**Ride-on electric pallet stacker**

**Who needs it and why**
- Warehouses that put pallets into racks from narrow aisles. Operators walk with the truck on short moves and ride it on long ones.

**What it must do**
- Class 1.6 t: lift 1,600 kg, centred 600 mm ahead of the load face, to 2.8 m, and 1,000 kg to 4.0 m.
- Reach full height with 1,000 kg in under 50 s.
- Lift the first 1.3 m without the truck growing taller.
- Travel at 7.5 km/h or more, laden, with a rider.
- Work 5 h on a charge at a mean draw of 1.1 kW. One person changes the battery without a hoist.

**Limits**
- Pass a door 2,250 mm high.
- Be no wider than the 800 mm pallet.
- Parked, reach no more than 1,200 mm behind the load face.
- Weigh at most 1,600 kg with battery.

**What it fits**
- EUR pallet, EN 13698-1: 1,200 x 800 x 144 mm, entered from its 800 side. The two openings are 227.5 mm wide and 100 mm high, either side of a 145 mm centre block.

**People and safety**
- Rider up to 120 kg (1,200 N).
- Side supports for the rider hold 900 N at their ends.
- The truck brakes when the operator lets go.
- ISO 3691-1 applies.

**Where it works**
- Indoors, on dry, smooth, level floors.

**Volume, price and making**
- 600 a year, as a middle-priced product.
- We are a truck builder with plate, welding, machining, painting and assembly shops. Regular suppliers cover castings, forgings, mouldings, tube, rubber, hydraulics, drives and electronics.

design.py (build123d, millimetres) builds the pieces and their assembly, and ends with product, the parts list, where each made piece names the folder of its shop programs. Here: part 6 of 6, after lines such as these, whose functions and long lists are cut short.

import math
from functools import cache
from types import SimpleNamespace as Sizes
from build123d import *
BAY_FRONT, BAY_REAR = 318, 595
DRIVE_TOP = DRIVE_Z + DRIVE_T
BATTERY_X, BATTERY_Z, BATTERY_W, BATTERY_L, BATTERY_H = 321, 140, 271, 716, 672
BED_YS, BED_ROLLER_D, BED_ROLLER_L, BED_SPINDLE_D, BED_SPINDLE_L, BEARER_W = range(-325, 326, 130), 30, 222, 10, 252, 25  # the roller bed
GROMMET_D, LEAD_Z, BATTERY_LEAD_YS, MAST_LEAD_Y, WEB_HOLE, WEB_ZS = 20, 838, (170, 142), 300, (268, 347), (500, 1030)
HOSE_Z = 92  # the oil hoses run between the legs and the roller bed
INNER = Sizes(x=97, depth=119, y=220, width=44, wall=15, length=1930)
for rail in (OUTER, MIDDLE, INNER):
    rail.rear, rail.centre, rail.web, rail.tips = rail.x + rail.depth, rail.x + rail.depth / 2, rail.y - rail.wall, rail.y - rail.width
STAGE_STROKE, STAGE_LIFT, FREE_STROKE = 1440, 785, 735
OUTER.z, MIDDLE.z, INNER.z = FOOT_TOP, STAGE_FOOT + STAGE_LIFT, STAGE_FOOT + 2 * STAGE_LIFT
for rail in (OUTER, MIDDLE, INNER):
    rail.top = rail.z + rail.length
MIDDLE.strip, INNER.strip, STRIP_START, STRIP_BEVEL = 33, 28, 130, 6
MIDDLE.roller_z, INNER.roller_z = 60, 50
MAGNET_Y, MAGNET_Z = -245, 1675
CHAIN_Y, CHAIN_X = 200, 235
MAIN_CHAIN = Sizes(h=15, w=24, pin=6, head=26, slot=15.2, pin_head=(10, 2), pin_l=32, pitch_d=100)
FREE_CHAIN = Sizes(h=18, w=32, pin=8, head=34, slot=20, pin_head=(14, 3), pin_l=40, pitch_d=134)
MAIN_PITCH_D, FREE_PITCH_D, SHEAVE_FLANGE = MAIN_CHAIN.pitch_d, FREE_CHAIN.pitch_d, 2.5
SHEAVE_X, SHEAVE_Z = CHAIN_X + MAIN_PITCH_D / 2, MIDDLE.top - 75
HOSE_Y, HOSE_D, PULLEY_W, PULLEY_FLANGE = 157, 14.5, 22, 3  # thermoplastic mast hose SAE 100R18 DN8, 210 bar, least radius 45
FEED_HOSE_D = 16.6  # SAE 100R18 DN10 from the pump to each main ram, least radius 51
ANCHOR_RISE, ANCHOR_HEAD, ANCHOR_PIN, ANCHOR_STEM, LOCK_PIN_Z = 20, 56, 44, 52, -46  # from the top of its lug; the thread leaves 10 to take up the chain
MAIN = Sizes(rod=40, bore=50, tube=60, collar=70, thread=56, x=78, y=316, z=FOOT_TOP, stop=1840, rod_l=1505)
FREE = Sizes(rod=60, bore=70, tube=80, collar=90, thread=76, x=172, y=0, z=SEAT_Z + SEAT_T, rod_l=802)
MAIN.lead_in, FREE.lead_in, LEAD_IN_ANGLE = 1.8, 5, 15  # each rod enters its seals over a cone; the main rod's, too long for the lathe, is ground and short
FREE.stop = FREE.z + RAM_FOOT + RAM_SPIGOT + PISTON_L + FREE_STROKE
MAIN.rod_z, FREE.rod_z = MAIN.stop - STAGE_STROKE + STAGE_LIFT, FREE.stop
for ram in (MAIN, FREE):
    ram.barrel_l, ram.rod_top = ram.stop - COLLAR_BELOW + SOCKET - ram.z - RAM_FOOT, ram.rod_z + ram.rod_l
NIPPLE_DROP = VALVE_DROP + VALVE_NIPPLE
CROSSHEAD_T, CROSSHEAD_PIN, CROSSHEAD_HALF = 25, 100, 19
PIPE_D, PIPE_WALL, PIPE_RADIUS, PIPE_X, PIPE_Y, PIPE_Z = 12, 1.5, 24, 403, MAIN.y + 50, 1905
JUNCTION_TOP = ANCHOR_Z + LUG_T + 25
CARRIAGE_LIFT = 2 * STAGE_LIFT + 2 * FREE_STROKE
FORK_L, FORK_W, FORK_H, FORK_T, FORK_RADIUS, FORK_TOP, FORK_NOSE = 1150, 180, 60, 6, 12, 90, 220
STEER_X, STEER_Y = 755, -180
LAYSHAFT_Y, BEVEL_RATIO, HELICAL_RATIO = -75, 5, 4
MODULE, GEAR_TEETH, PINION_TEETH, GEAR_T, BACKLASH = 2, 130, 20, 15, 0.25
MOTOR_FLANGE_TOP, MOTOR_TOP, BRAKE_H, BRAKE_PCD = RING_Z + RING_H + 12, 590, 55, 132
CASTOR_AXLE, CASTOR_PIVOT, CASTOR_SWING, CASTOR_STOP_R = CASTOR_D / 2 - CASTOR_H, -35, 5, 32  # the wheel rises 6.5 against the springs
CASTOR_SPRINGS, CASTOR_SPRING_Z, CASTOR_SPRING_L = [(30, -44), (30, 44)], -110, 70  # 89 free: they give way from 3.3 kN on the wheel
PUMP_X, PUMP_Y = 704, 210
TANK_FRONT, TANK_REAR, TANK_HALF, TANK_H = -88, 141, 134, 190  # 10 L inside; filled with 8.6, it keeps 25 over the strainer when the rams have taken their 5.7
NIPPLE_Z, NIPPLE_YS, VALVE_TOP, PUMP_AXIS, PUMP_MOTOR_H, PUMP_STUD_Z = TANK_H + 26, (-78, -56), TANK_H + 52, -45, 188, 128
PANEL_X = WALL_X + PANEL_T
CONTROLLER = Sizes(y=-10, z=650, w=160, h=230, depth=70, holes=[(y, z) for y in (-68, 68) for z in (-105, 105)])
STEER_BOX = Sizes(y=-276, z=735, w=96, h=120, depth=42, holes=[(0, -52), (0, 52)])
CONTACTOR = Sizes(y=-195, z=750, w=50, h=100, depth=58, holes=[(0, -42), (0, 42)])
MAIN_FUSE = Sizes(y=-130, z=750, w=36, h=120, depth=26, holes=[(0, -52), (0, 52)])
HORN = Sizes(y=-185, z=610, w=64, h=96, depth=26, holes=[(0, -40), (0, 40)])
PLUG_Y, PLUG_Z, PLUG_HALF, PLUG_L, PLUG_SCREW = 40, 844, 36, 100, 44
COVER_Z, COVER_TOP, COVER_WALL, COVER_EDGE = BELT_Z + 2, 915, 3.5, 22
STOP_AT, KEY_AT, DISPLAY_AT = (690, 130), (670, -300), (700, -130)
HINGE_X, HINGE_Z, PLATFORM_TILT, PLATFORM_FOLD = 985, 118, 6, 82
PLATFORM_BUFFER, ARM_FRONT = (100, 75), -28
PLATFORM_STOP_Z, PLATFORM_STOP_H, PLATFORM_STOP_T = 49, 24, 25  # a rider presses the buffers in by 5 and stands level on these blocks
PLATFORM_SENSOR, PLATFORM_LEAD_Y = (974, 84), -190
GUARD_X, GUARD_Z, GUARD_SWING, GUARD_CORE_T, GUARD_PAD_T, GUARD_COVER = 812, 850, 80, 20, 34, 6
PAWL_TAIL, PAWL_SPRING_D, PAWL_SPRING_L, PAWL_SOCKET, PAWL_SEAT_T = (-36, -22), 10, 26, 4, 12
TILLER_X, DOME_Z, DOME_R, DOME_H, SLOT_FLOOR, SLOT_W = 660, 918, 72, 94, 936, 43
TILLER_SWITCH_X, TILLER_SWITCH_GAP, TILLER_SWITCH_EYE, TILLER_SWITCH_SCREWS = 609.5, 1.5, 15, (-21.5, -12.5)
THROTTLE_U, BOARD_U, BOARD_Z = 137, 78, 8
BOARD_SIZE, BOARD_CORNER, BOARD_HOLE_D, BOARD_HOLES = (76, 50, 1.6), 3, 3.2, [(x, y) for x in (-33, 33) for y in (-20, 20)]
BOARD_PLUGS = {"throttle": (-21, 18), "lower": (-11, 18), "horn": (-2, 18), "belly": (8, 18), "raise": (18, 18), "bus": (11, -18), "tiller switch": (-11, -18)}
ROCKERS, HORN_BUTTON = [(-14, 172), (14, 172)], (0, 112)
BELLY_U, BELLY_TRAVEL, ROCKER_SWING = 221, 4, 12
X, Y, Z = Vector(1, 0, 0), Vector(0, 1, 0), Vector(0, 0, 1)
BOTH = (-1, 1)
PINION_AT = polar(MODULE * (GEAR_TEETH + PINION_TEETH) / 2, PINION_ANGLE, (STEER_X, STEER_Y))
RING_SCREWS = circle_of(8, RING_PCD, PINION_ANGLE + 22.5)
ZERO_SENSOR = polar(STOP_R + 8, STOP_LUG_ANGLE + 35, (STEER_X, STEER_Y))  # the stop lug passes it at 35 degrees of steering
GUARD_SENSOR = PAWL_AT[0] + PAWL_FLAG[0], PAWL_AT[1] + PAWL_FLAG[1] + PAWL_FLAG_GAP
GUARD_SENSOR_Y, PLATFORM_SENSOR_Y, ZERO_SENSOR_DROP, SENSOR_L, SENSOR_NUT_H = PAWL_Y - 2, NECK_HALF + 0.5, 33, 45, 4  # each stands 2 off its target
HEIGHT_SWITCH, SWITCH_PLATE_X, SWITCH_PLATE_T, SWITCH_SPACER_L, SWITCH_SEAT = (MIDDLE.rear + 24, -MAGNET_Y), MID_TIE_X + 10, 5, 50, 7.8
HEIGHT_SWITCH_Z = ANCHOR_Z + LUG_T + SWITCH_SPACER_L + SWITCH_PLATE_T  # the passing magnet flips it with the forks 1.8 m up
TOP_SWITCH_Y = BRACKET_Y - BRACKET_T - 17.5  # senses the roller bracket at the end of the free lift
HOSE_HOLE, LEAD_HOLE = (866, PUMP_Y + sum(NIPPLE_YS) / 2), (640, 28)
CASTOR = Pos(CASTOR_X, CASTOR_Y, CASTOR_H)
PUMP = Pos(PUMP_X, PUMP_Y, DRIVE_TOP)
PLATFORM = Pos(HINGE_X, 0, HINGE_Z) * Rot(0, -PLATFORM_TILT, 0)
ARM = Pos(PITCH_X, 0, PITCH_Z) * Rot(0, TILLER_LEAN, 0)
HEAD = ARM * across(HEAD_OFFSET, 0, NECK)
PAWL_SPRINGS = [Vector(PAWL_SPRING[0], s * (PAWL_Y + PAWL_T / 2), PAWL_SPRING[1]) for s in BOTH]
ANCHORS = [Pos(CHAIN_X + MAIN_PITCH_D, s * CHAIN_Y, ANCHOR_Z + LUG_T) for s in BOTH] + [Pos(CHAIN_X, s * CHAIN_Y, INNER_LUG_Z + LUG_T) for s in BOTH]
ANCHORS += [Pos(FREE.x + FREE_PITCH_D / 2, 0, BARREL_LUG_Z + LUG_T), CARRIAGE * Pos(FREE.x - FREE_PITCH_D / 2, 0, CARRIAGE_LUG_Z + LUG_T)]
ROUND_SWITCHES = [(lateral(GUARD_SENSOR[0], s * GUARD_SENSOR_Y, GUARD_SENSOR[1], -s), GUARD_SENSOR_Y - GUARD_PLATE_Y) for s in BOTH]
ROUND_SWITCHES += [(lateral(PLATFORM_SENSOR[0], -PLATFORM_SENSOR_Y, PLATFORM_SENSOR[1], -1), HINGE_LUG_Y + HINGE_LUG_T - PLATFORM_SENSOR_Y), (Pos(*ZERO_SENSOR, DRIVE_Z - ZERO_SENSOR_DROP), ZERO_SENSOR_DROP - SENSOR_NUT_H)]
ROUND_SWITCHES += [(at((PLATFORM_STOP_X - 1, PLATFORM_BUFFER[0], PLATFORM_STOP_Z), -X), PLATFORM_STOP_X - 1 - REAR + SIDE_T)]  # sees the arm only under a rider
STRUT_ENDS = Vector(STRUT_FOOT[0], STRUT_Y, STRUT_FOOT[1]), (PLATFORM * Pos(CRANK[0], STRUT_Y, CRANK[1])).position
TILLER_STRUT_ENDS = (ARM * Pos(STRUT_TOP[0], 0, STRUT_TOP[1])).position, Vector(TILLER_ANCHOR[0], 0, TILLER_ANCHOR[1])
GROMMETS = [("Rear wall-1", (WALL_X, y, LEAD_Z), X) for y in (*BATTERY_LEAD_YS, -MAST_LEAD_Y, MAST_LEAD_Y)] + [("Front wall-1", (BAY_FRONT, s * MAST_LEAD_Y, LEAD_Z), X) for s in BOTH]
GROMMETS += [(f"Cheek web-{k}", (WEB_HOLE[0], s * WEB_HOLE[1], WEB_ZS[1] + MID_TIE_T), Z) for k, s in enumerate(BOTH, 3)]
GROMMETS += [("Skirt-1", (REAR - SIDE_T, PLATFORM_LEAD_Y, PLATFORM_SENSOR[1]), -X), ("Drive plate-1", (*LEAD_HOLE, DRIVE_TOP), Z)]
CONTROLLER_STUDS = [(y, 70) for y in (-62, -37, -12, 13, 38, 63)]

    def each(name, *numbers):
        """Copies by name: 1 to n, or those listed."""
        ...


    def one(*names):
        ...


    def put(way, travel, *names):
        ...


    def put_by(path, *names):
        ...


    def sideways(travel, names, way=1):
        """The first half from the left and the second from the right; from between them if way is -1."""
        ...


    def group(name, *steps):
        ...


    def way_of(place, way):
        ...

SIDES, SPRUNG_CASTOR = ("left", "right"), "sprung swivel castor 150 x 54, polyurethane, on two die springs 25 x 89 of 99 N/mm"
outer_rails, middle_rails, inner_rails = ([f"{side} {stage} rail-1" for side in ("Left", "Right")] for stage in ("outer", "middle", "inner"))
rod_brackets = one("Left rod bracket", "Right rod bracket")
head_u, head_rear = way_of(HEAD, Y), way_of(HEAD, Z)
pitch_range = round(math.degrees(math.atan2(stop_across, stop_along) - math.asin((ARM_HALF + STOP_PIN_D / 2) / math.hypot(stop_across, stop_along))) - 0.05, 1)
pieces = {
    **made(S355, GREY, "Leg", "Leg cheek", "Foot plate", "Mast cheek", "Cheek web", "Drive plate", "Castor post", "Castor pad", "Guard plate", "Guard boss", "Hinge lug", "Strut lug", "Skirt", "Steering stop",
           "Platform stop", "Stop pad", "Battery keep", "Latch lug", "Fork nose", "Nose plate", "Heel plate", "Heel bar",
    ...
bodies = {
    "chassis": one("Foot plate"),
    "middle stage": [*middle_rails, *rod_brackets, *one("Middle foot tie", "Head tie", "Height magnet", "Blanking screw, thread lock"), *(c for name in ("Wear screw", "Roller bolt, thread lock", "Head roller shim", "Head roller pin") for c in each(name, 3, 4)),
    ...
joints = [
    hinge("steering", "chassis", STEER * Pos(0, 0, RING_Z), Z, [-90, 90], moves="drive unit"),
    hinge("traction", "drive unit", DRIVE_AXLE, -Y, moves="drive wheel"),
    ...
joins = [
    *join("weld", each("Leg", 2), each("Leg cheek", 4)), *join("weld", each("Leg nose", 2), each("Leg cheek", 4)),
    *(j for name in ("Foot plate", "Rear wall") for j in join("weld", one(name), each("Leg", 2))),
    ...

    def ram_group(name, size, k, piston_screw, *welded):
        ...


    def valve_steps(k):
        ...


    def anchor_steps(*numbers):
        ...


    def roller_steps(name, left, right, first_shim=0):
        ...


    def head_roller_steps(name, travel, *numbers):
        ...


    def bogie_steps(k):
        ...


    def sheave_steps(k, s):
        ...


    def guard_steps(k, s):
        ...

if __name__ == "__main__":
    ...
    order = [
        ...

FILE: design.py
        put(-X, 50, each("Ram clamp", 2)), put(X, 30, each("Anchor bracket", 2)), *sideways(30, each("Top tie side", 2)), put(X, 40, "Top tie"), put(X, 20, "Top tie rib"), put(X, 40, each("Anchor hanger", 2)),
        put(-Y, 30, each("Cheek web", 1, 3)), put(Y, 30, each("Cheek web", 2, 4)), *sideways(30, each("Mast cheek", 2)), put(X, 40, "Mid tie"), put(X, 30, "Front wall"),
        put(X, 30, "Battery floor"), put(X, 30, each("Roller bearer", 2)), put(X, 30, "Rear wall"), *(put(s * X, 30, f"Battery keep-{k}") for k, s in enumerate((1, 1, -1, -1), 1)),
        put(-X, 30, each("Latch lug", 2)), put(X, 30, "Strut lug"), put(X, 30, "Drive plate"), put(-Z, 30, "Castor post", each("Steering stop", 2)), put(-Z, 30, "Castor pad"),
        put(X, 30, each("Guard plate", 2)), put(Z, 30, "Deck"), put(X, 30, each("Hood tab", 2)), *sideways(30, each("Guard boss", 2)), *sideways(30, each("Pawl seat", 2)), put(X, 700, "Skirt"), *sideways(30, each("Side panel", 2)),
        put(X, 30, each("Hinge lug", 2), each("Platform stop", 2)), put(Z, 40, each("Lid ledge", 2)),
        *(put(way, 15, f"Grommet-{k}") for k, (host, spot, way) in enumerate(GROMMETS, 1)),
        # Running gear
        put(-Y, 15, each("Bogie bush", 1, 3)), put(Y, 15, each("Bogie bush", 2, 4)), *bogie_steps(1), *bogie_steps(2),
        group("panel", one("Electrical panel"), put(X, 30, "Combi controller", "Steering controller", "Line contactor", "Main fuse", "Fuse box", "Horn"), put(X, 90, each("Unit screw", 14))),
        put_by([60 * X, -90 * Z, 300 * X], "@panel"), put(X, 30, each("Panel screw", 4)),
        group("traction motor", one("Traction stator", "Traction rotor"), put(-Z, 30, "Gearbox pinion")),
        group("drive", one("Gearbox housing", "Gearbox output", "Gearbox layshaft"), put(Y, 150, "Drive wheel hub", "Drive tyre"), put(Y, 60, each("Wheel bolt, thread lock", 5)), put(Z, 30, "Steering gear"),
              put(Z, 30, "Slewing inner ring", "Slewing outer ring"), put(Z, 110, "@traction motor"), put(Z, 330, each("Motor screw", 6)), put(Z, 80, "Traction brake", "Brake disc"),
              put(Z, 80, each("Brake screw", 3)), put(Z, 30, "Traction encoder", "Encoder disc"), put(Z, 40, each("Encoder screw", 2))),
        put(-Z, 700, "@drive"), *(put_by([50 * Z, (math.copysign(130, y) - y) * Y, 400 * X], f"Slewing screw-{k}") for k, (x, y) in enumerate(RING_SCREWS, 1)),
        put(Z, 60, "Proximity switch-4"), put(-Z, 35, "Sensor nut-4"),
        group("steering motor", one("Steering motor", "Steering motor shaft"), put(-Z, 30, "Steering pinion"), put(-Z, 10, "Pinion washer"), put(-Z, 20, "Pinion screw, thread lock")), put_by([80 * Z, 200 * X], "@steering motor"), put(Z, 260, each("Steering motor screw", 4)),
        put(-Z, 220, "Castor plate", "Castor fork", "Castor arm", each("Castor spring", 2), "Castor wheel"), put(-Z, 200, each("Castor bolt, thread lock", 4)),
        # Mast stages, carriage and rams
        group("middle", middle_rails, *sideways(30, each("Middle track", 2)), *sideways(30, each("Roller stub", 2)), put(X, 30, "Middle foot tie"), put(X, 30, each("Outer ear", 2)), put(X, 30, "Head tie"),
              put(-X, 30, each("Inner ear", 2)), put(-X, 30, rod_brackets), *roller_steps("Large roller", [1], [2]), put(X, 30, "Height magnet", "Blanking screw, thread lock")),
        group("carriage", one("Carriage frame"), put(-Z, 220, each("Heel plate", 4)), put(X, 50, each("Heel bar", 2)), put(-X, 30, each("Fork rib", 4)), put(Z, 70, each("Fork", 2)),
              put(-X, 30, each("Fork nose", 2)), put(Z, 30, each("Nose plate", 2)), put(X, 50, each("Frame edge", 2), each("Roller bracket", 2), "Carriage lug"),
              *sideways(30, each("Roller stub", 5, 6, 7, 8)), *roller_steps("Guide roller", [3, 4], [5, 6], 2), *anchor_steps(6)),
        *ram_group("free-lift ram", "Free", 1, put(X, 20, "Piston set screw, thread lock"), "Barrel lug", "Barrel saddle", each("Lug gusset", 2)),
        group("crosshead", one("Crosshead base"), *sideways(30, each("Crosshead cheek", 2))),
        group("free sheave", one("Free sheave"), put(Y, 35, "Sheave bearing-3", "Sheave bearing race-3"), *sideways(20, each("Sheave shim", 2), -1)),
        group("inner", inner_rails, *sideways(30, each("Inner track", 2)), *sideways(30, each("Roller stub", 3, 4)), put(X, 30, "Inner foot tie", "Inner mid tie", "Inner top tie", each("Inner chain lug", 2)),
              put(-X, 30, "Ram seat"), put(Z, 30, each("Seat gusset", 2)), *roller_steps("Guide roller", [1], [2], 2), put(-Z, 30, each("Buffer", 2)), put(-X, 30, "Block switch-1"), put(-X, 30, each("Switch screw", 3, 4)),
              put_by([25 * Z, -200 * X], "@free-lift ram"), *valve_steps(3), put(Y, 20, "Bleed plug-2"), put(X, 30, each("Saddle screw", 2)), put(-Z, 2000, "@carriage"),
              put(X, 120, "@crosshead"), put(Z, 140, "Rod screw, thread lock-3"), put(X, 160, "@free sheave"), put(-Y, 80, "Free sheave pin"), put(Y, 20, "Pin washer-3"), put(Y, 30, "Pin bolt, thread lock-3"),
              put(Y, 80, "Chain keeper"), *anchor_steps(3, 4, 5)),
        *(step for k, side in enumerate(SIDES, 1) for step in ram_group(f"{side} ram", "Main", k, put(-Z, 60, f"Rod screw, thread lock-{k}"))),
        put_by([25 * Z, -120 * X], "@left ram", "@right ram"), *valve_steps(1), *valve_steps(2),
        put(-X, 40, each("Clamp cap", 2)), put(-X, 50, each("Clamp screw, thread lock", 4)),
        *anchor_steps(1, 2), put(X, 120, "Hose junction"), put_by([50 * Z, 120 * Y], each("Junction screw", 2)), put(Z, 30, each("Mast buffer", 2)), put(Z, 1200, "@middle"), put(Z, 80, each("Rod head screw, thread lock", 2)),
        *head_roller_steps("Outer head roller", 1000, 1, 2), put(Z, 1200, "@inner"), *head_roller_steps("Middle head roller", 120, 3, 4),
        *sheave_steps(1, -1), *sheave_steps(2, 1),
        put(Y, 20, "Pipe elbow"), put(-Y, 20, "Bleed plug"), put_by([25 * Z, 400 * X], "Oil pipe"),
        put(Z, 10, each("Switch spacer", 2)), put(Z, 10, "Switch plate"), put_by([70 * Z, 150 * Y], each("Switch plate screw", 2)), put(Z, 30, "Height switch-1"), put(Z, 30, each("Switch screw", 2)),
        # Pump, electrics and battery
        put_by([-75 * Z, 300 * X], "Emergency disconnect", "Emergency stop button"), put(Z, 30, each("Disconnect screw", 2)),
        group("pump", one("Oil tank"), put(Z, TANK_H, "Valve block"), put(Z, 70, each("Pump unit screw", 4)), put(Z, 30, "Pump motor"), put(Z, 210, each("Pump unit screw", 5, 6, 7, 8))),
        put(X, 360, "@pump"), put(Z, 30, each("Pump screw, thread lock", 4)),
        put(-X, 30, "Battery plug"), put(-X, 120, each("Plug screw", 2)), *(put(Z, 40, f"Bed spindle-{k}", f"Bed roller-{k}") for k in range(1, len(BED_YS) + 1)),
        put(-Y, 800, "Battery tray", "Battery cells"), put(-X, 60, "Battery latch"), put(-Y, 40, "Latch pin"),
        group("spindle", one("Tiller spindle"), put(Z, 30, "Turret stop pin"), put(-Z, 115, "Tiller bearing-2", "Tiller bearing race-2"), put(-Z, 105, "Spindle spacer")),
        group("tiller bearing", one("Tiller housing"), put(-Z, 20, "Tiller bearing-1", "Tiller bearing race-1"), put(Z, 130, "@spindle"), put(-Z, 45, "Spindle nut"),
              put(-Z, 45, "Steering sensor", "Steering sensor rotor"), put(-Z, 50, each("Sensor screw", 2))),
        put(Z, 90, "@tiller bearing"), put(Z, 70, each("Housing screw", 4)),
        # Platform, covers, guards and tiller
        put(X, 30, each("Buffer", 3, 4)), *sideways(20, each("Hinge bush", 2), -1), put(-Y, 30, "Proximity switch-3"), put(-Y, 40, "Sensor nut-3"), put(-X, 30, "Proximity switch-5"), put(-X, 30, "Sensor nut-5"),
        put(X, 420, "Platform gas spring", "Platform gas spring rod"), put(-Y, 30, "Strut screw-1"),
        group("platform", one("Platform"), put(Z, 20, "Platform mat")), put(X, 100, "@platform"), put(Z, 50, each("Hinge shim", 2)), *sideways(60, each("Hinge pin", 2)), put(way_of(PLATFORM, Z), 20, each("Hinge set screw, thread lock", 2)), put(-Y, 30, "Strut screw-2"),
        *sideways(60, each("Guard stop pin", 2), -1), *sideways(50, each("Proximity switch", 2), -1), *sideways(20, each("Sensor nut", 2), -1),
        group("hood", one("Hood"), put(X, 20, "Shield plate")), put(X, 250, "@hood"), put(X, 70, each("Cover screw", 4)), put_by([10 * X, 150 * Z + 20 * X], "Sill cover"), put(X, 30, each("Cover screw", 5, 6)),
        *guard_steps(1, -1), *guard_steps(2, 1),
        group("top cover", one("Top cover"), put(Z, 45, "Key switch", "Display")), put(Z, 80, "@top cover"), put(Z, 60, each("Cover screw", 7, 8, 9, 10)),
        group("head front", one("Head front shell"), *(put(-head_rear, 30, f"Lift rocker-{k}", f"Lift rocker key-{k}") for k in (1, 2)), put(-head_rear, 30, "Horn button")),
        group("throttle", one("Throttle sensor", "Throttle shaft"), *sideways(20, each("Throttle paddle", 2))),
        group("belly", one("Belly switch", "Belly plunger"), put(head_u, 30, "Belly button")),
        group("head rear", one("Head rear shell"), put(-head_rear, 40, "Tiller board", "@throttle", "@belly"), put(-head_rear, 40, each("Board screw", 6))),
        group("arm", each("Tiller blade", 2), put(-head_rear, 30, "Tiller web"), put(-head_rear, 30, "Tiller tang"), *sideways(20, each("Pitch bush", 2)),
              put(head_rear, 60, "Tiller gas spring", "Tiller gas spring rod"), put(head_rear, 60, each("Strut spacer", 2)), put(Y, 50, "Strut pin"), put(head_u, 290, "Tiller sleeve"),
              put(head_rear, 60, "@head rear"), put(-head_rear, 60, "@head front"), put(head_rear, 50, each("Shell screw", 7)), put(-head_rear, 30, each("Tang screw, thread lock", 2))),
        put(Z, 40, "Tiller turret"), put(Z, 100, each("Turret screw, thread lock", 4)), put(Z, 90, "Tiller switch"), put(Z, 90, each("Switch screw", 5, 6)), put(Z, 100, "@arm"),
        put(Y, 130, "Pitch pin", "Tiller anchor pin", "Tiller stop pin"),
        # Screen and accessories, then the load
        put(X, 30, each("Screen spacer", 6)), put(X, 30, "Mast screen"), put(X, 20, "Capacity plate"), put(X, 30, each("Large washer", 6)), put(X, 80, each("Screen screw", 6)), put(X, 15, each("Rail spacer", 2)),
        group("rail", one("Accessory rail"), put(Y, 15, "Rail plug-1"), put(Z, 15, "Rail plug-2"), put(X, 30, "Document desk"), put(X, 10, each("Large washer", 7, 8)), put(X, 50, each("Desk screw", 2)), put(-X, 15, each("Desk nut", 2))),
        put(X, 15, "@rail"), put(X, 50, each("Rail screw", 2)), put(-Z, 50, "Rail screw-3"), *sideways(20, each("Accessory screw, thread lock", 4)), put_by([37 * Z, -800 * Y], "Battery lid"),
        put(-X, 1250, "Pallet"), put(Z, 30, each("Carton", 4)), put(Z, 30, each("Carton", 5, 6, 7, 8)),
    ]

    def lead(d, finish, *way, bend=None):
        """A cable through corners, each rounded; a body's name in the way holds the corners after it."""
        body, corners, through = "chassis", [], []
        for item in way:
            if isinstance(item, str):
                body = item
            else:
                corners.append((body, item.position if isinstance(item, Location) else Vector(item)))
        runs = [(b - a).normalized() for (_, a), (_, b) in zip(corners, corners[1:])]
        for k, (body, p) in enumerate(corners):
            before, after = runs[max(k - 1, 0)], runs[min(k, len(runs) - 1)]
            radius, half = bend or 3.2 * d, math.radians(before.get_angle(after)) / 2
            crown = [(p + (after - before).normalized() * radius * (1 / math.cos(half) - 1), before + after)] if half > 0.5 else []
            for point, run in ((p - before * radius * math.tan(half), before), *crown, (p + after * radius * math.tan(half), after)):
                if not through or (point - Vector(through[-1][1])).length > 1:
                    through.append([body, [round(v, 1) for v in point], [round(v, 3) for v in run.normalized()]])
        return {"d": d, "finish": finish, "through": through}

    def over_sheave(y):
        top = SHEAVE_Z + MAIN_PITCH_D / 2
        return "middle stage", (CHAIN_X + MAIN_PITCH_D, y, top), (CHAIN_X, y, top), "inner stage"

    def in_head(*spots):
        return [HEAD * Pos(*spot) for spot in spots]

    def into_plug(name, pin=0):
        x, u = BOARD_PLUGS[name]
        return in_head((x + pin, BOARD_U + u, -16), (x + pin, BOARD_U + u, BOARD_Z - BOARD_SIZE[2]))

    def switch_leads(plug, *spots, pins=BOTH):
        return [lead(1.5, colour, "tiller", *in_head(*((x + pin, u, z) for x, u, z in spots)), *into_plug(plug, pin)) for pin, colour in zip(pins, (RED, BLUE, ORANGE))]

    def up_the_arm(plug):
        return "tiller", *(ARM * Pos(x, BOARD_PLUGS[plug][0], z) for x, z in ((12, 55), (12, 215), (-8, 262))), *into_plug(plug)

    def top_socket(y):
        return (SOCKET_X, y, 782), (SOCKET_X, y, CONTROLLER.z + CONTROLLER.h / 2 - 7)

    def up_to_controller(y):
        return [(LEAD_HOLE[0], LEAD_HOLE[1] + y, z) for z in (310, CONTROLLER.z - CONTROLLER.h / 2 + 7)]

    def to_the_mast(s):
        return *((x, s * MAST_LEAD_Y, LEAD_Z) for x in (625, 290)), (WEB_HOLE[0], s * WEB_HOLE[1], 860)

    RED, BLUE, ORANGE, SIGNAL, HOSE, CHAIN = "#b3241c rubber", "black rubber", "#d9731a rubber", "#55585a rubber", "black rubber", "blackened steel"
    SOCKET_X, STUD_X, STUD_Z = PANEL_X + 43, PANEL_X + CONTROLLER.depth + 10, CONTROLLER.z + CONTROLLER_STUDS[0][1]
    b_plus, *phases, pump_minus, b_minus = (CONTROLLER.y + y for y, z in CONTROLLER_STUDS)
    pump_stud_x, pump_y, pump_z = PUMP_X + 78, PUMP_Y + PUMP_AXIS, DRIVE_TOP + VALVE_TOP + PUMP_STUD_Z
    hose_x, free_top, cell_y, cell_z = CHAIN_X + MAIN_PITCH_D, FREE.rod_top + CROSSHEAD_PIN + FREE_PITCH_D / 2, 329, BATTERY_Z + BATTERY_H - 32
    # Supply rails, all from the 24 V 300 Ah battery through its plug and the emergency disconnect, which cuts every drive and lets the brake close:
    #   power, 24 V 250 A: plug 320 A, disconnect and line contactor 350 A, 35 mm2 leads, all behind the 250 A main fuse; the combi controller feeds the traction motor
    #     (three phases, 250 A peak) and the pump motor (190 A), and holds the battery's current, steering included, to 300 A by slowing the travel while it lifts
    #   steering, 24 V 60 A: fuse box, steering controller (45 A), steering motor with its encoder; reference switch and tiller angle sensor (5 V) on its inputs
    #   control, 24 V 10 A: fuse box, key switch, combi controller; its outputs drive the contactor coil, brake (1 A), lowering valve (1.5 A) and horn (1 A);
    #     its inputs take the traction encoder, two guard switches that are on only with the pawls home, the 1.8 m and top height switches, and the platform and rider switches: with the platform down the truck travels only under a rider
    #   CAN with 24 V 1.5 A: steering controller, display and tiller board; the board's 3.3 V feeds the throttle and reads the rockers and the horn and belly switches;
    #     the throttle's two channels (four cores) must agree and the belly switch's two contacts must differ, so that any open lead stops the truck;
    #     the tiller switch, on the board's 24 V input, lets the brake open only while it sees the blade's sector, and must be off at key-on. The height magnet is passive and has no lead
    # The battery is charged through its own plug, from a charger outside the truck, with the lid off; the 24 V circuit is insulated from the frame
    cables = [
        *(lead(MAIN_CHAIN.h, CHAIN, ANCHORS[k] * Pos(0, 0, ANCHOR_PIN + 3), *over_sheave(s * CHAIN_Y), ANCHORS[k + 2] * Pos(0, 0, ANCHOR_PIN + 3), bend=MAIN_PITCH_D / 2) for k, s in enumerate(BOTH)),
        lead(FREE_CHAIN.h, CHAIN, "inner stage", ANCHORS[4] * Pos(0, 0, ANCHOR_PIN + 3), "free ram", *((FREE.x - s * FREE_PITCH_D / 2, 0, free_top) for s in BOTH), "carriage", ANCHORS[5] * Pos(0, 0, ANCHOR_PIN + 3), bend=FREE_PITCH_D / 2),
        # Oil hoses
        *(lead(FEED_HOSE_D, HOSE, PUMP * Pos(81, y, NIPPLE_Z), *((HOSE_HOLE[0], PUMP_Y + y, z) for z in (DRIVE_TOP + NIPPLE_Z, 280)), (700, 15 + s * 20, HOSE_Z),
               (500, 15 + s * 20, HOSE_Z), (500, s * MAIN.y, HOSE_Z), (380, s * MAIN.y, MAIN.z - NIPPLE_DROP), (MAIN.x + 40, s * MAIN.y, MAIN.z - NIPPLE_DROP)) for s, y in zip(BOTH, NIPPLE_YS)),
        lead(HOSE_D, HOSE, (hose_x, -HOSE_Y, JUNCTION_TOP + 14), *over_sheave(-HOSE_Y), (CHAIN_X, -HOSE_Y, INNER.z + 350), (CHAIN_X, -115, INNER.z + 270), (FREE.x, -115, INNER.z + 160), (FREE.x, -115, FREE.z - NIPPLE_DROP), (FREE.x, -40, FREE.z - NIPPLE_DROP), bend=MAIN_PITCH_D / 2),
        # Power
        lead(10, RED, (416, cell_y, cell_z), (416, cell_y, 830), (416, PLUG_Y - 18, PLUG_Z), (BAY_REAR - PLUG_L, PLUG_Y - 18, PLUG_Z)),
        lead(10, BLUE, (547, cell_y, cell_z), (547, cell_y, 830), (450, 250, 830), (450, PLUG_Y + 18, PLUG_Z), (BAY_REAR - PLUG_L, PLUG_Y + 18, PLUG_Z)),
        lead(10, RED, (543, PLUG_Y + PLUG_HALF, PLUG_Z), *((x, BATTERY_LEAD_YS[0], LEAD_Z) for x in (543, 625)), (STOP_AT[0] - 23, 168, 820)),
        lead(10, BLUE, (557, PLUG_Y + PLUG_HALF, PLUG_Z), *((x, BATTERY_LEAD_YS[1], LEAD_Z) for x in (557, 638)), (638, 70, 812), (STUD_X - 5, b_minus, 780), (STUD_X - 5, b_minus, STUD_Z + 5)),
        lead(10, RED, (STOP_AT[0] + 23, 168, 820), (775, 168, 820), (775, MAIN_FUSE.y, 772), (PANEL_X + 36, MAIN_FUSE.y, 772)),
        lead(10, RED, (PANEL_X + 36, MAIN_FUSE.y, 728), (716, MAIN_FUSE.y, 728), (716, CONTACTOR.y, 728), (PANEL_X + 68, CONTACTOR.y, 728)),
        lead(10, RED, (PANEL_X + 68, CONTACTOR.y, 772), (745, CONTACTOR.y, 772), (745, b_plus, STUD_Z), (STUD_X, b_plus, STUD_Z)),
        lead(10, RED, (PANEL_X + 63, CONTACTOR.y, 777), (PANEL_X + 63, CONTACTOR.y, 812), (770, CONTACTOR.y + 20, 812), (850, -100, 760), (850, pump_y + 18, pump_z), (pump_stud_x, pump_y + 18, pump_z)),
        lead(10, BLUE, (STUD_X, pump_minus, STUD_Z), (825, pump_minus, STUD_Z), (825, pump_y - 18, pump_z), (pump_stud_x, pump_y - 18, pump_z)),
        *(lead(9, ORANGE, (STUD_X, y, STUD_Z), (805 + 18 * k, y, STUD_Z), (805 + 18 * k, STEER_Y - 11 * k, 715), "drive unit", (STEER_X + 20 * k - 20, STEER_Y - 11 * k, 690), (STEER_X + 20 * k - 20, STEER_Y + 83, 680),
               (STEER_X + 20 * k - 20, STEER_Y + 83, MOTOR_TOP + 12)) for k, y in enumerate(phases)),
        lead(6, RED, (PANEL_X + 31, MAIN_FUSE.y, 723), (PANEL_X + 31, MAIN_FUSE.y, 668), (630, -262, 668), (630, -262, 638)),
        lead(6, RED, (630, -300, 638), (630, -300, 692)),
        lead(6, BLUE, (645, -230, 702), (645, -110, 702), (702, -100, 702), (702, b_minus - 30, 702), (STUD_X - 3, b_minus - 4, STUD_Z - 3)),
        lead(9, ORANGE, (653, -276, 720), (835, -276, 720), (835, PINION_AT[1] - 60, 670), (*PINION_AT, 660), (*PINION_AT, DRIVE_TOP + 238)),
        # Control
        lead(4, RED, (PANEL_X + 30, -295, 610), (KEY_AT[0] + 4, -295, 610), (KEY_AT[0] + 4, KEY_AT[1], COVER_TOP - 30)),
        lead(4, RED, (KEY_AT[0] - 4, KEY_AT[1], COVER_TOP - 30), (KEY_AT[0] - 4, KEY_AT[1], 812), (SOCKET_X, -240, 805), *top_socket(-58)),
        lead(5, SIGNAL, (*DISPLAY_AT, COVER_TOP - 34), (*DISPLAY_AT, 835), (SOCKET_X, -49, 815), top_socket(-49)[1]),
        lead(5, SIGNAL, (625, -230, 697), (625, -88, 697)),
        lead(5, SIGNAL, (627, -155, HORN.z), (627, -88, HORN.z)),
        lead(4, SIGNAL, (657, -172, 740), (657, -88, 740)),
        lead(5, SIGNAL, *(PUMP * Pos(-20, PUMP_AXIS + y, NIPPLE_Z) for y in (107, 130)), (628, PUMP_Y + PUMP_AXIS + 130, 580), (628, 68, 580)),
        lead(5, SIGNAL, (STUD_X - 10, -60, 670), (705, -60, 670), (705, -140, 690), "drive unit", (STEER_X, STEER_Y, 690), (STEER_X, STEER_Y, MOTOR_TOP + BRAKE_H + 22)),
        lead(5, SIGNAL, (STUD_X - 10, -70, 660), (700, -70, 660), (700, -170, 680), "drive unit", (STEER_X, STEER_Y - 42, 680), (STEER_X, STEER_Y - 42, MOTOR_TOP + BRAKE_H)),
        lead(4, SIGNAL, ROUND_SWITCHES[3][0] * Pos(0, 0, SENSOR_L), (*ZERO_SENSOR, 400), (690, -316, 480), (690, -316, 710), (653, -316, 710)),
        lead(4, SIGNAL, (TILLER_X + 23, 0, 800), (712, 0, 800), (712, -215, 800), (640, STEER_BOX.y, 800), (640, STEER_BOX.y, 778)),
        *(lead(4, SIGNAL, (GUARD_SENSOR[0], s * (GUARD_SENSOR_Y - SENSOR_L), GUARD_SENSOR[1]), (GUARD_SENSOR[0], s * 205, GUARD_SENSOR[1]), (790, s * 200, 845), (790, s * 70, 845), (710, s * 40, 790), *top_socket(s * 38)) for s in BOTH),
        lead(4, SIGNAL, ROUND_SWITCHES[2][0] * Pos(0, 0, SENSOR_L), *((x, PLATFORM_LEAD_Y, PLATFORM_SENSOR[1]) for x in (PLATFORM_SENSOR[0], 920)), (920, 15, 110), *up_to_controller(-2.5)),
        lead(4, SIGNAL, ROUND_SWITCHES[4][0] * Pos(0, 0, SENSOR_L), (890, PLATFORM_BUFFER[0], PLATFORM_STOP_Z), (890, 115, 130), (870, 25, 150), *up_to_controller(2.5)),
        lead(5, SIGNAL, (SOCKET_X - 10, -48, 758), (SOCKET_X - 10, -48, 800), (625, -225, 812), (625, -275, 815), *to_the_mast(-1), (WEB_HOLE[0], -WEB_HOLE[1], 1850), (262, -310, 1850), *((HEIGHT_SWITCH[0], MAGNET_Y - y, HEIGHT_SWITCH_Z + 6) for y in (38, 15))),
        lead(5, SIGNAL, (SOCKET_X - 10, 28, 758), (SOCKET_X - 10, 28, 784), (620, 110, 790), (620, 265, 805), *to_the_mast(1), (*WEB_HOLE, 1835), (295, 240, 1835), (295, HOSE_Y, 1835), (hose_x, HOSE_Y, 1835), (hose_x, HOSE_Y, 1880),
             *over_sheave(HOSE_Y), (CHAIN_X, HOSE_Y, INNER.z + 300), (CHAIN_X, HOSE_Y, INNER.z + 170), (190, TOP_SWITCH_Y - 35, INNER.z + 170), (190, TOP_SWITCH_Y - 35, INNER.top - 48), (190, TOP_SWITCH_Y - 15, INNER.top - 48)),
        # Tiller
        lead(6, SIGNAL, (TILLER_X, 0, 758), (TILLER_X, 0, 785), "turret", (TILLER_X, 0, 800), (TILLER_X, 0, 936), (TILLER_X, 10, 955), (TILLER_X - 2, 10, 975), *up_the_arm("bus")),
        lead(3, SIGNAL, "turret", *((x, -10, SLOT_FLOOR + 3) for x in (TILLER_SWITCH_X + 6, TILLER_X + 5)), (TILLER_X + 4, -11, 965), *up_the_arm("tiller switch")),
        lead(3, SIGNAL, "tiller", *in_head((-14, THROTTLE_U - 12, -6), (-16, 115, -12)), *into_plug("throttle")),
        *(wire for (x, u), plug in zip(ROCKERS, ("raise", "lower")) for wire in switch_leads(plug, (-x, u - 4, -17), (-x, BOARD_U + 44, -17))),
        *switch_leads("horn", (*HORN_BUTTON, -15)),
        *switch_leads("belly", (0, BELLY_U - 25, -5), (0, 180, -5), (0, 160, -16), (7, 125, -16), pins=(-2, 0, 2)),
    ]

    product = {
        "name": "Electric platform pallet stacker with triplex mast",
        "yearly": 600,
        "pieces": pieces,
        "bodies": bodies,
        "joins": joins,
        "joints": joints,
        "stops": [
            {"joint": "main lift", "at": -STAGE_LIFT, "between": one("Left middle rail", "Stop pad")},
            {"joint": "main lift", "at": STAGE_STROKE - STAGE_LIFT, "between": one("Main piston", "Main gland")},
            {"joint": "free lift", "at": -FREE_STROKE, "between": one("Free piston", "Free ram foot")},
            {"joint": "free lift", "at": 0, "between": one("Free piston", "Free gland")},
            {"joint": "platform", "at": -PLATFORM_TILT, "between": one("Platform", "Platform stop")},
            *({"joint": "castor arm", "at": angle, "between": one("Castor arm", "Castor fork")} for angle in (0, CASTOR_SWING)),
            *({"joint": "battery latch", "at": angle, "between": one("Battery latch", "Rear wall")} for angle in (0, 90)),
            {"joint": "battery", "at": 0, "between": one("Battery tray", "Battery keep")},
            *({"joint": f"{side} guard", "at": angle, "between": one(f"Guard arm-{k}", f"Guard stop pin-{k}")} for k, side in enumerate(SIDES, 1) for angle in (0, GUARD_SWING)),
            *({"joint": "tiller swing", "at": angle, "between": one("Turret stop pin", "Tiller housing")} for angle in (-90, 90)),
            {"joint": "tiller pitch", "at": 0, "between": one("Tiller blade", "Tiller turret")},
            {"joint": "tiller pitch", "at": pitch_range, "between": one("Tiller blade", "Tiller stop pin")},
        ],
        "followers": [{"joint": f"{side} pawl", "between": one(f"Guard pawl-{k}", f"Guard arm-{k}"), "toward": -1} for k, side in enumerate(SIDES, 1)],
        "bends": [[buffer, other] for buffers, others in ((each("Mast buffer", 2), one("Middle foot tie") * 2), (each("Buffer", 4), each("Roller bracket", 2) + one("Platform") * 2)) for buffer, other in zip(buffers, others)],
        "springs": [
            *({"copy": f"Pawl spring-{k}", "from": ["chassis", list(spot)], "to": [f"{side} pawl", list(spot + PAWL_SPRING_L * Z)]} for k, (side, spot) in enumerate(zip(SIDES, PAWL_SPRINGS), 1)),
            *({"copy": f"Castor spring-{k}", "from": ["castor arm", list(spot)], "to": ["castor fork", list(spot + CASTOR_SPRING_L * Z)]} for k, spot in enumerate((CASTOR.position + (*xy, CASTOR_SPRING_Z) for xy in CASTOR_SPRINGS), 1)),
        ],
        "loops": [
            {"between": ["platform strut rod", "platform"], "at": list(STRUT_ENDS[1]), "axis": list(Y)},
            {"between": ["tiller strut rod", "turret"], "at": list(TILLER_STRUT_ENDS[1]), "axis": list(Y)},
        ],
        "couples": [
            {"follows": "layshaft", "drive": "traction", "ratio": BEVEL_RATIO, "between": one("Gearbox layshaft", "Gearbox output"), "unit": True},
            {"follows": "traction rotor", "drive": "layshaft", "ratio": -HELICAL_RATIO, "between": one("Gearbox pinion", "Gearbox layshaft"), "unit": True},
            {"follows": "steering pinion", "drive": "steering", "ratio": -GEAR_TEETH / PINION_TEETH, "between": one("Steering pinion", "Steering gear")},
            {"follows": "inner stage", "drive": "main lift", "ratio": 1, "cable": True},
            {"follows": "carriage", "drive": "free lift", "ratio": 2, "cable": True},
        ],
        "drives": [
            # 10.5 N m through 20:1 up to half speed, and constant power above; the brake gives 5.6 kN at the tyre, 18% of the laden truck
            {"joint": "traction", "by": one("Traction stator", "Traction rotor"), "rated": 200, "peak": 480, "speed": 1176, "brake": True},
            {"joint": "steering", "by": one("Steering motor", "Steering motor shaft"), "rated": 190, "peak": 400, "speed": 69},
            # 200 bar on two rods of 40 and on one of 60; the rated load needs 153 and 121 bar before friction, and the cold line to the free ram loses 7, so the free lift runs out first
            {"joint": "main lift", "by": one("Main barrel", "Main rod"), "rated": 49000, "peak": 50200, "speed": 55, "brake": True},
            {"joint": "free lift", "by": one("Free barrel", "Free rod"), "rated": 55000, "peak": 56500, "speed": 50, "brake": True},
        ],
        # The capacity falls with height, as on every stacker with legs under its forks: 1600 kg to 3.1 m, and 1000 kg at the full 4.44 m
        "tools": [{"on": "Fork-1", "at": [-600, 0, CARRIAGE_LIFT + FORK_TOP], "payload_kg": 1600}],
        "rolls": {"along": [-1, 0, 0], "wheels": [["traction", "Drive tyre-1"], ["castor wheel", "Castor wheel-1"], *([f"load wheel {k}", f"Load tyre-{k}"] for k in range(1, 5))], "driven_by": "traction"},
        "carries": [{"on": each("Fork", 2), "newtons": 15700}, {"on": one("Platform mat"), "newtons": 1200}],
        "cables": cables,
        "order": order,
        "show": [
            {"move": {"left guard": GUARD_SWING, "right guard": GUARD_SWING, "tiller pitch": 55, "main lift": -STAGE_LIFT}, "seconds": 1.5},
            {"move": {"free lift": 70 - FREE_STROKE}, "seconds": 1.2},
            {"move": {"traction": 500, "throttle": 25}, "seconds": 1.5},
            {"move": {"steering": 50, "tiller swing": 50, "throttle": 0}, "seconds": 0.7},
            {"move": {"steering": 0, "tiller swing": 0, "left guard": 0, "right guard": 0, "free lift": 0}, "seconds": 1.3},
            {"move": {"main lift": STAGE_STROKE - STAGE_LIFT, "tiller pitch": 0, "platform": PLATFORM_FOLD}, "seconds": 1.8},
        ],
        # The watts are the mean draw over a shift; the pump motor alone may take 4.6 kW
        "spec": {"grams": 1450000, "volts": 24, "watts": 1100, "run_hours": 5,
                 # Oil from the right ram's foot, through its piston and collar, into the pipe to the free-lift hose
                 "flows": [{"of": "oil", "bar": 200, "in": [MAIN.x + 35, MAIN.y, MAIN.z - NIPPLE_DROP], "out": [PIPE_X, -HOSE_Y, JUNCTION_TOP], "bore": 3}]},
    }
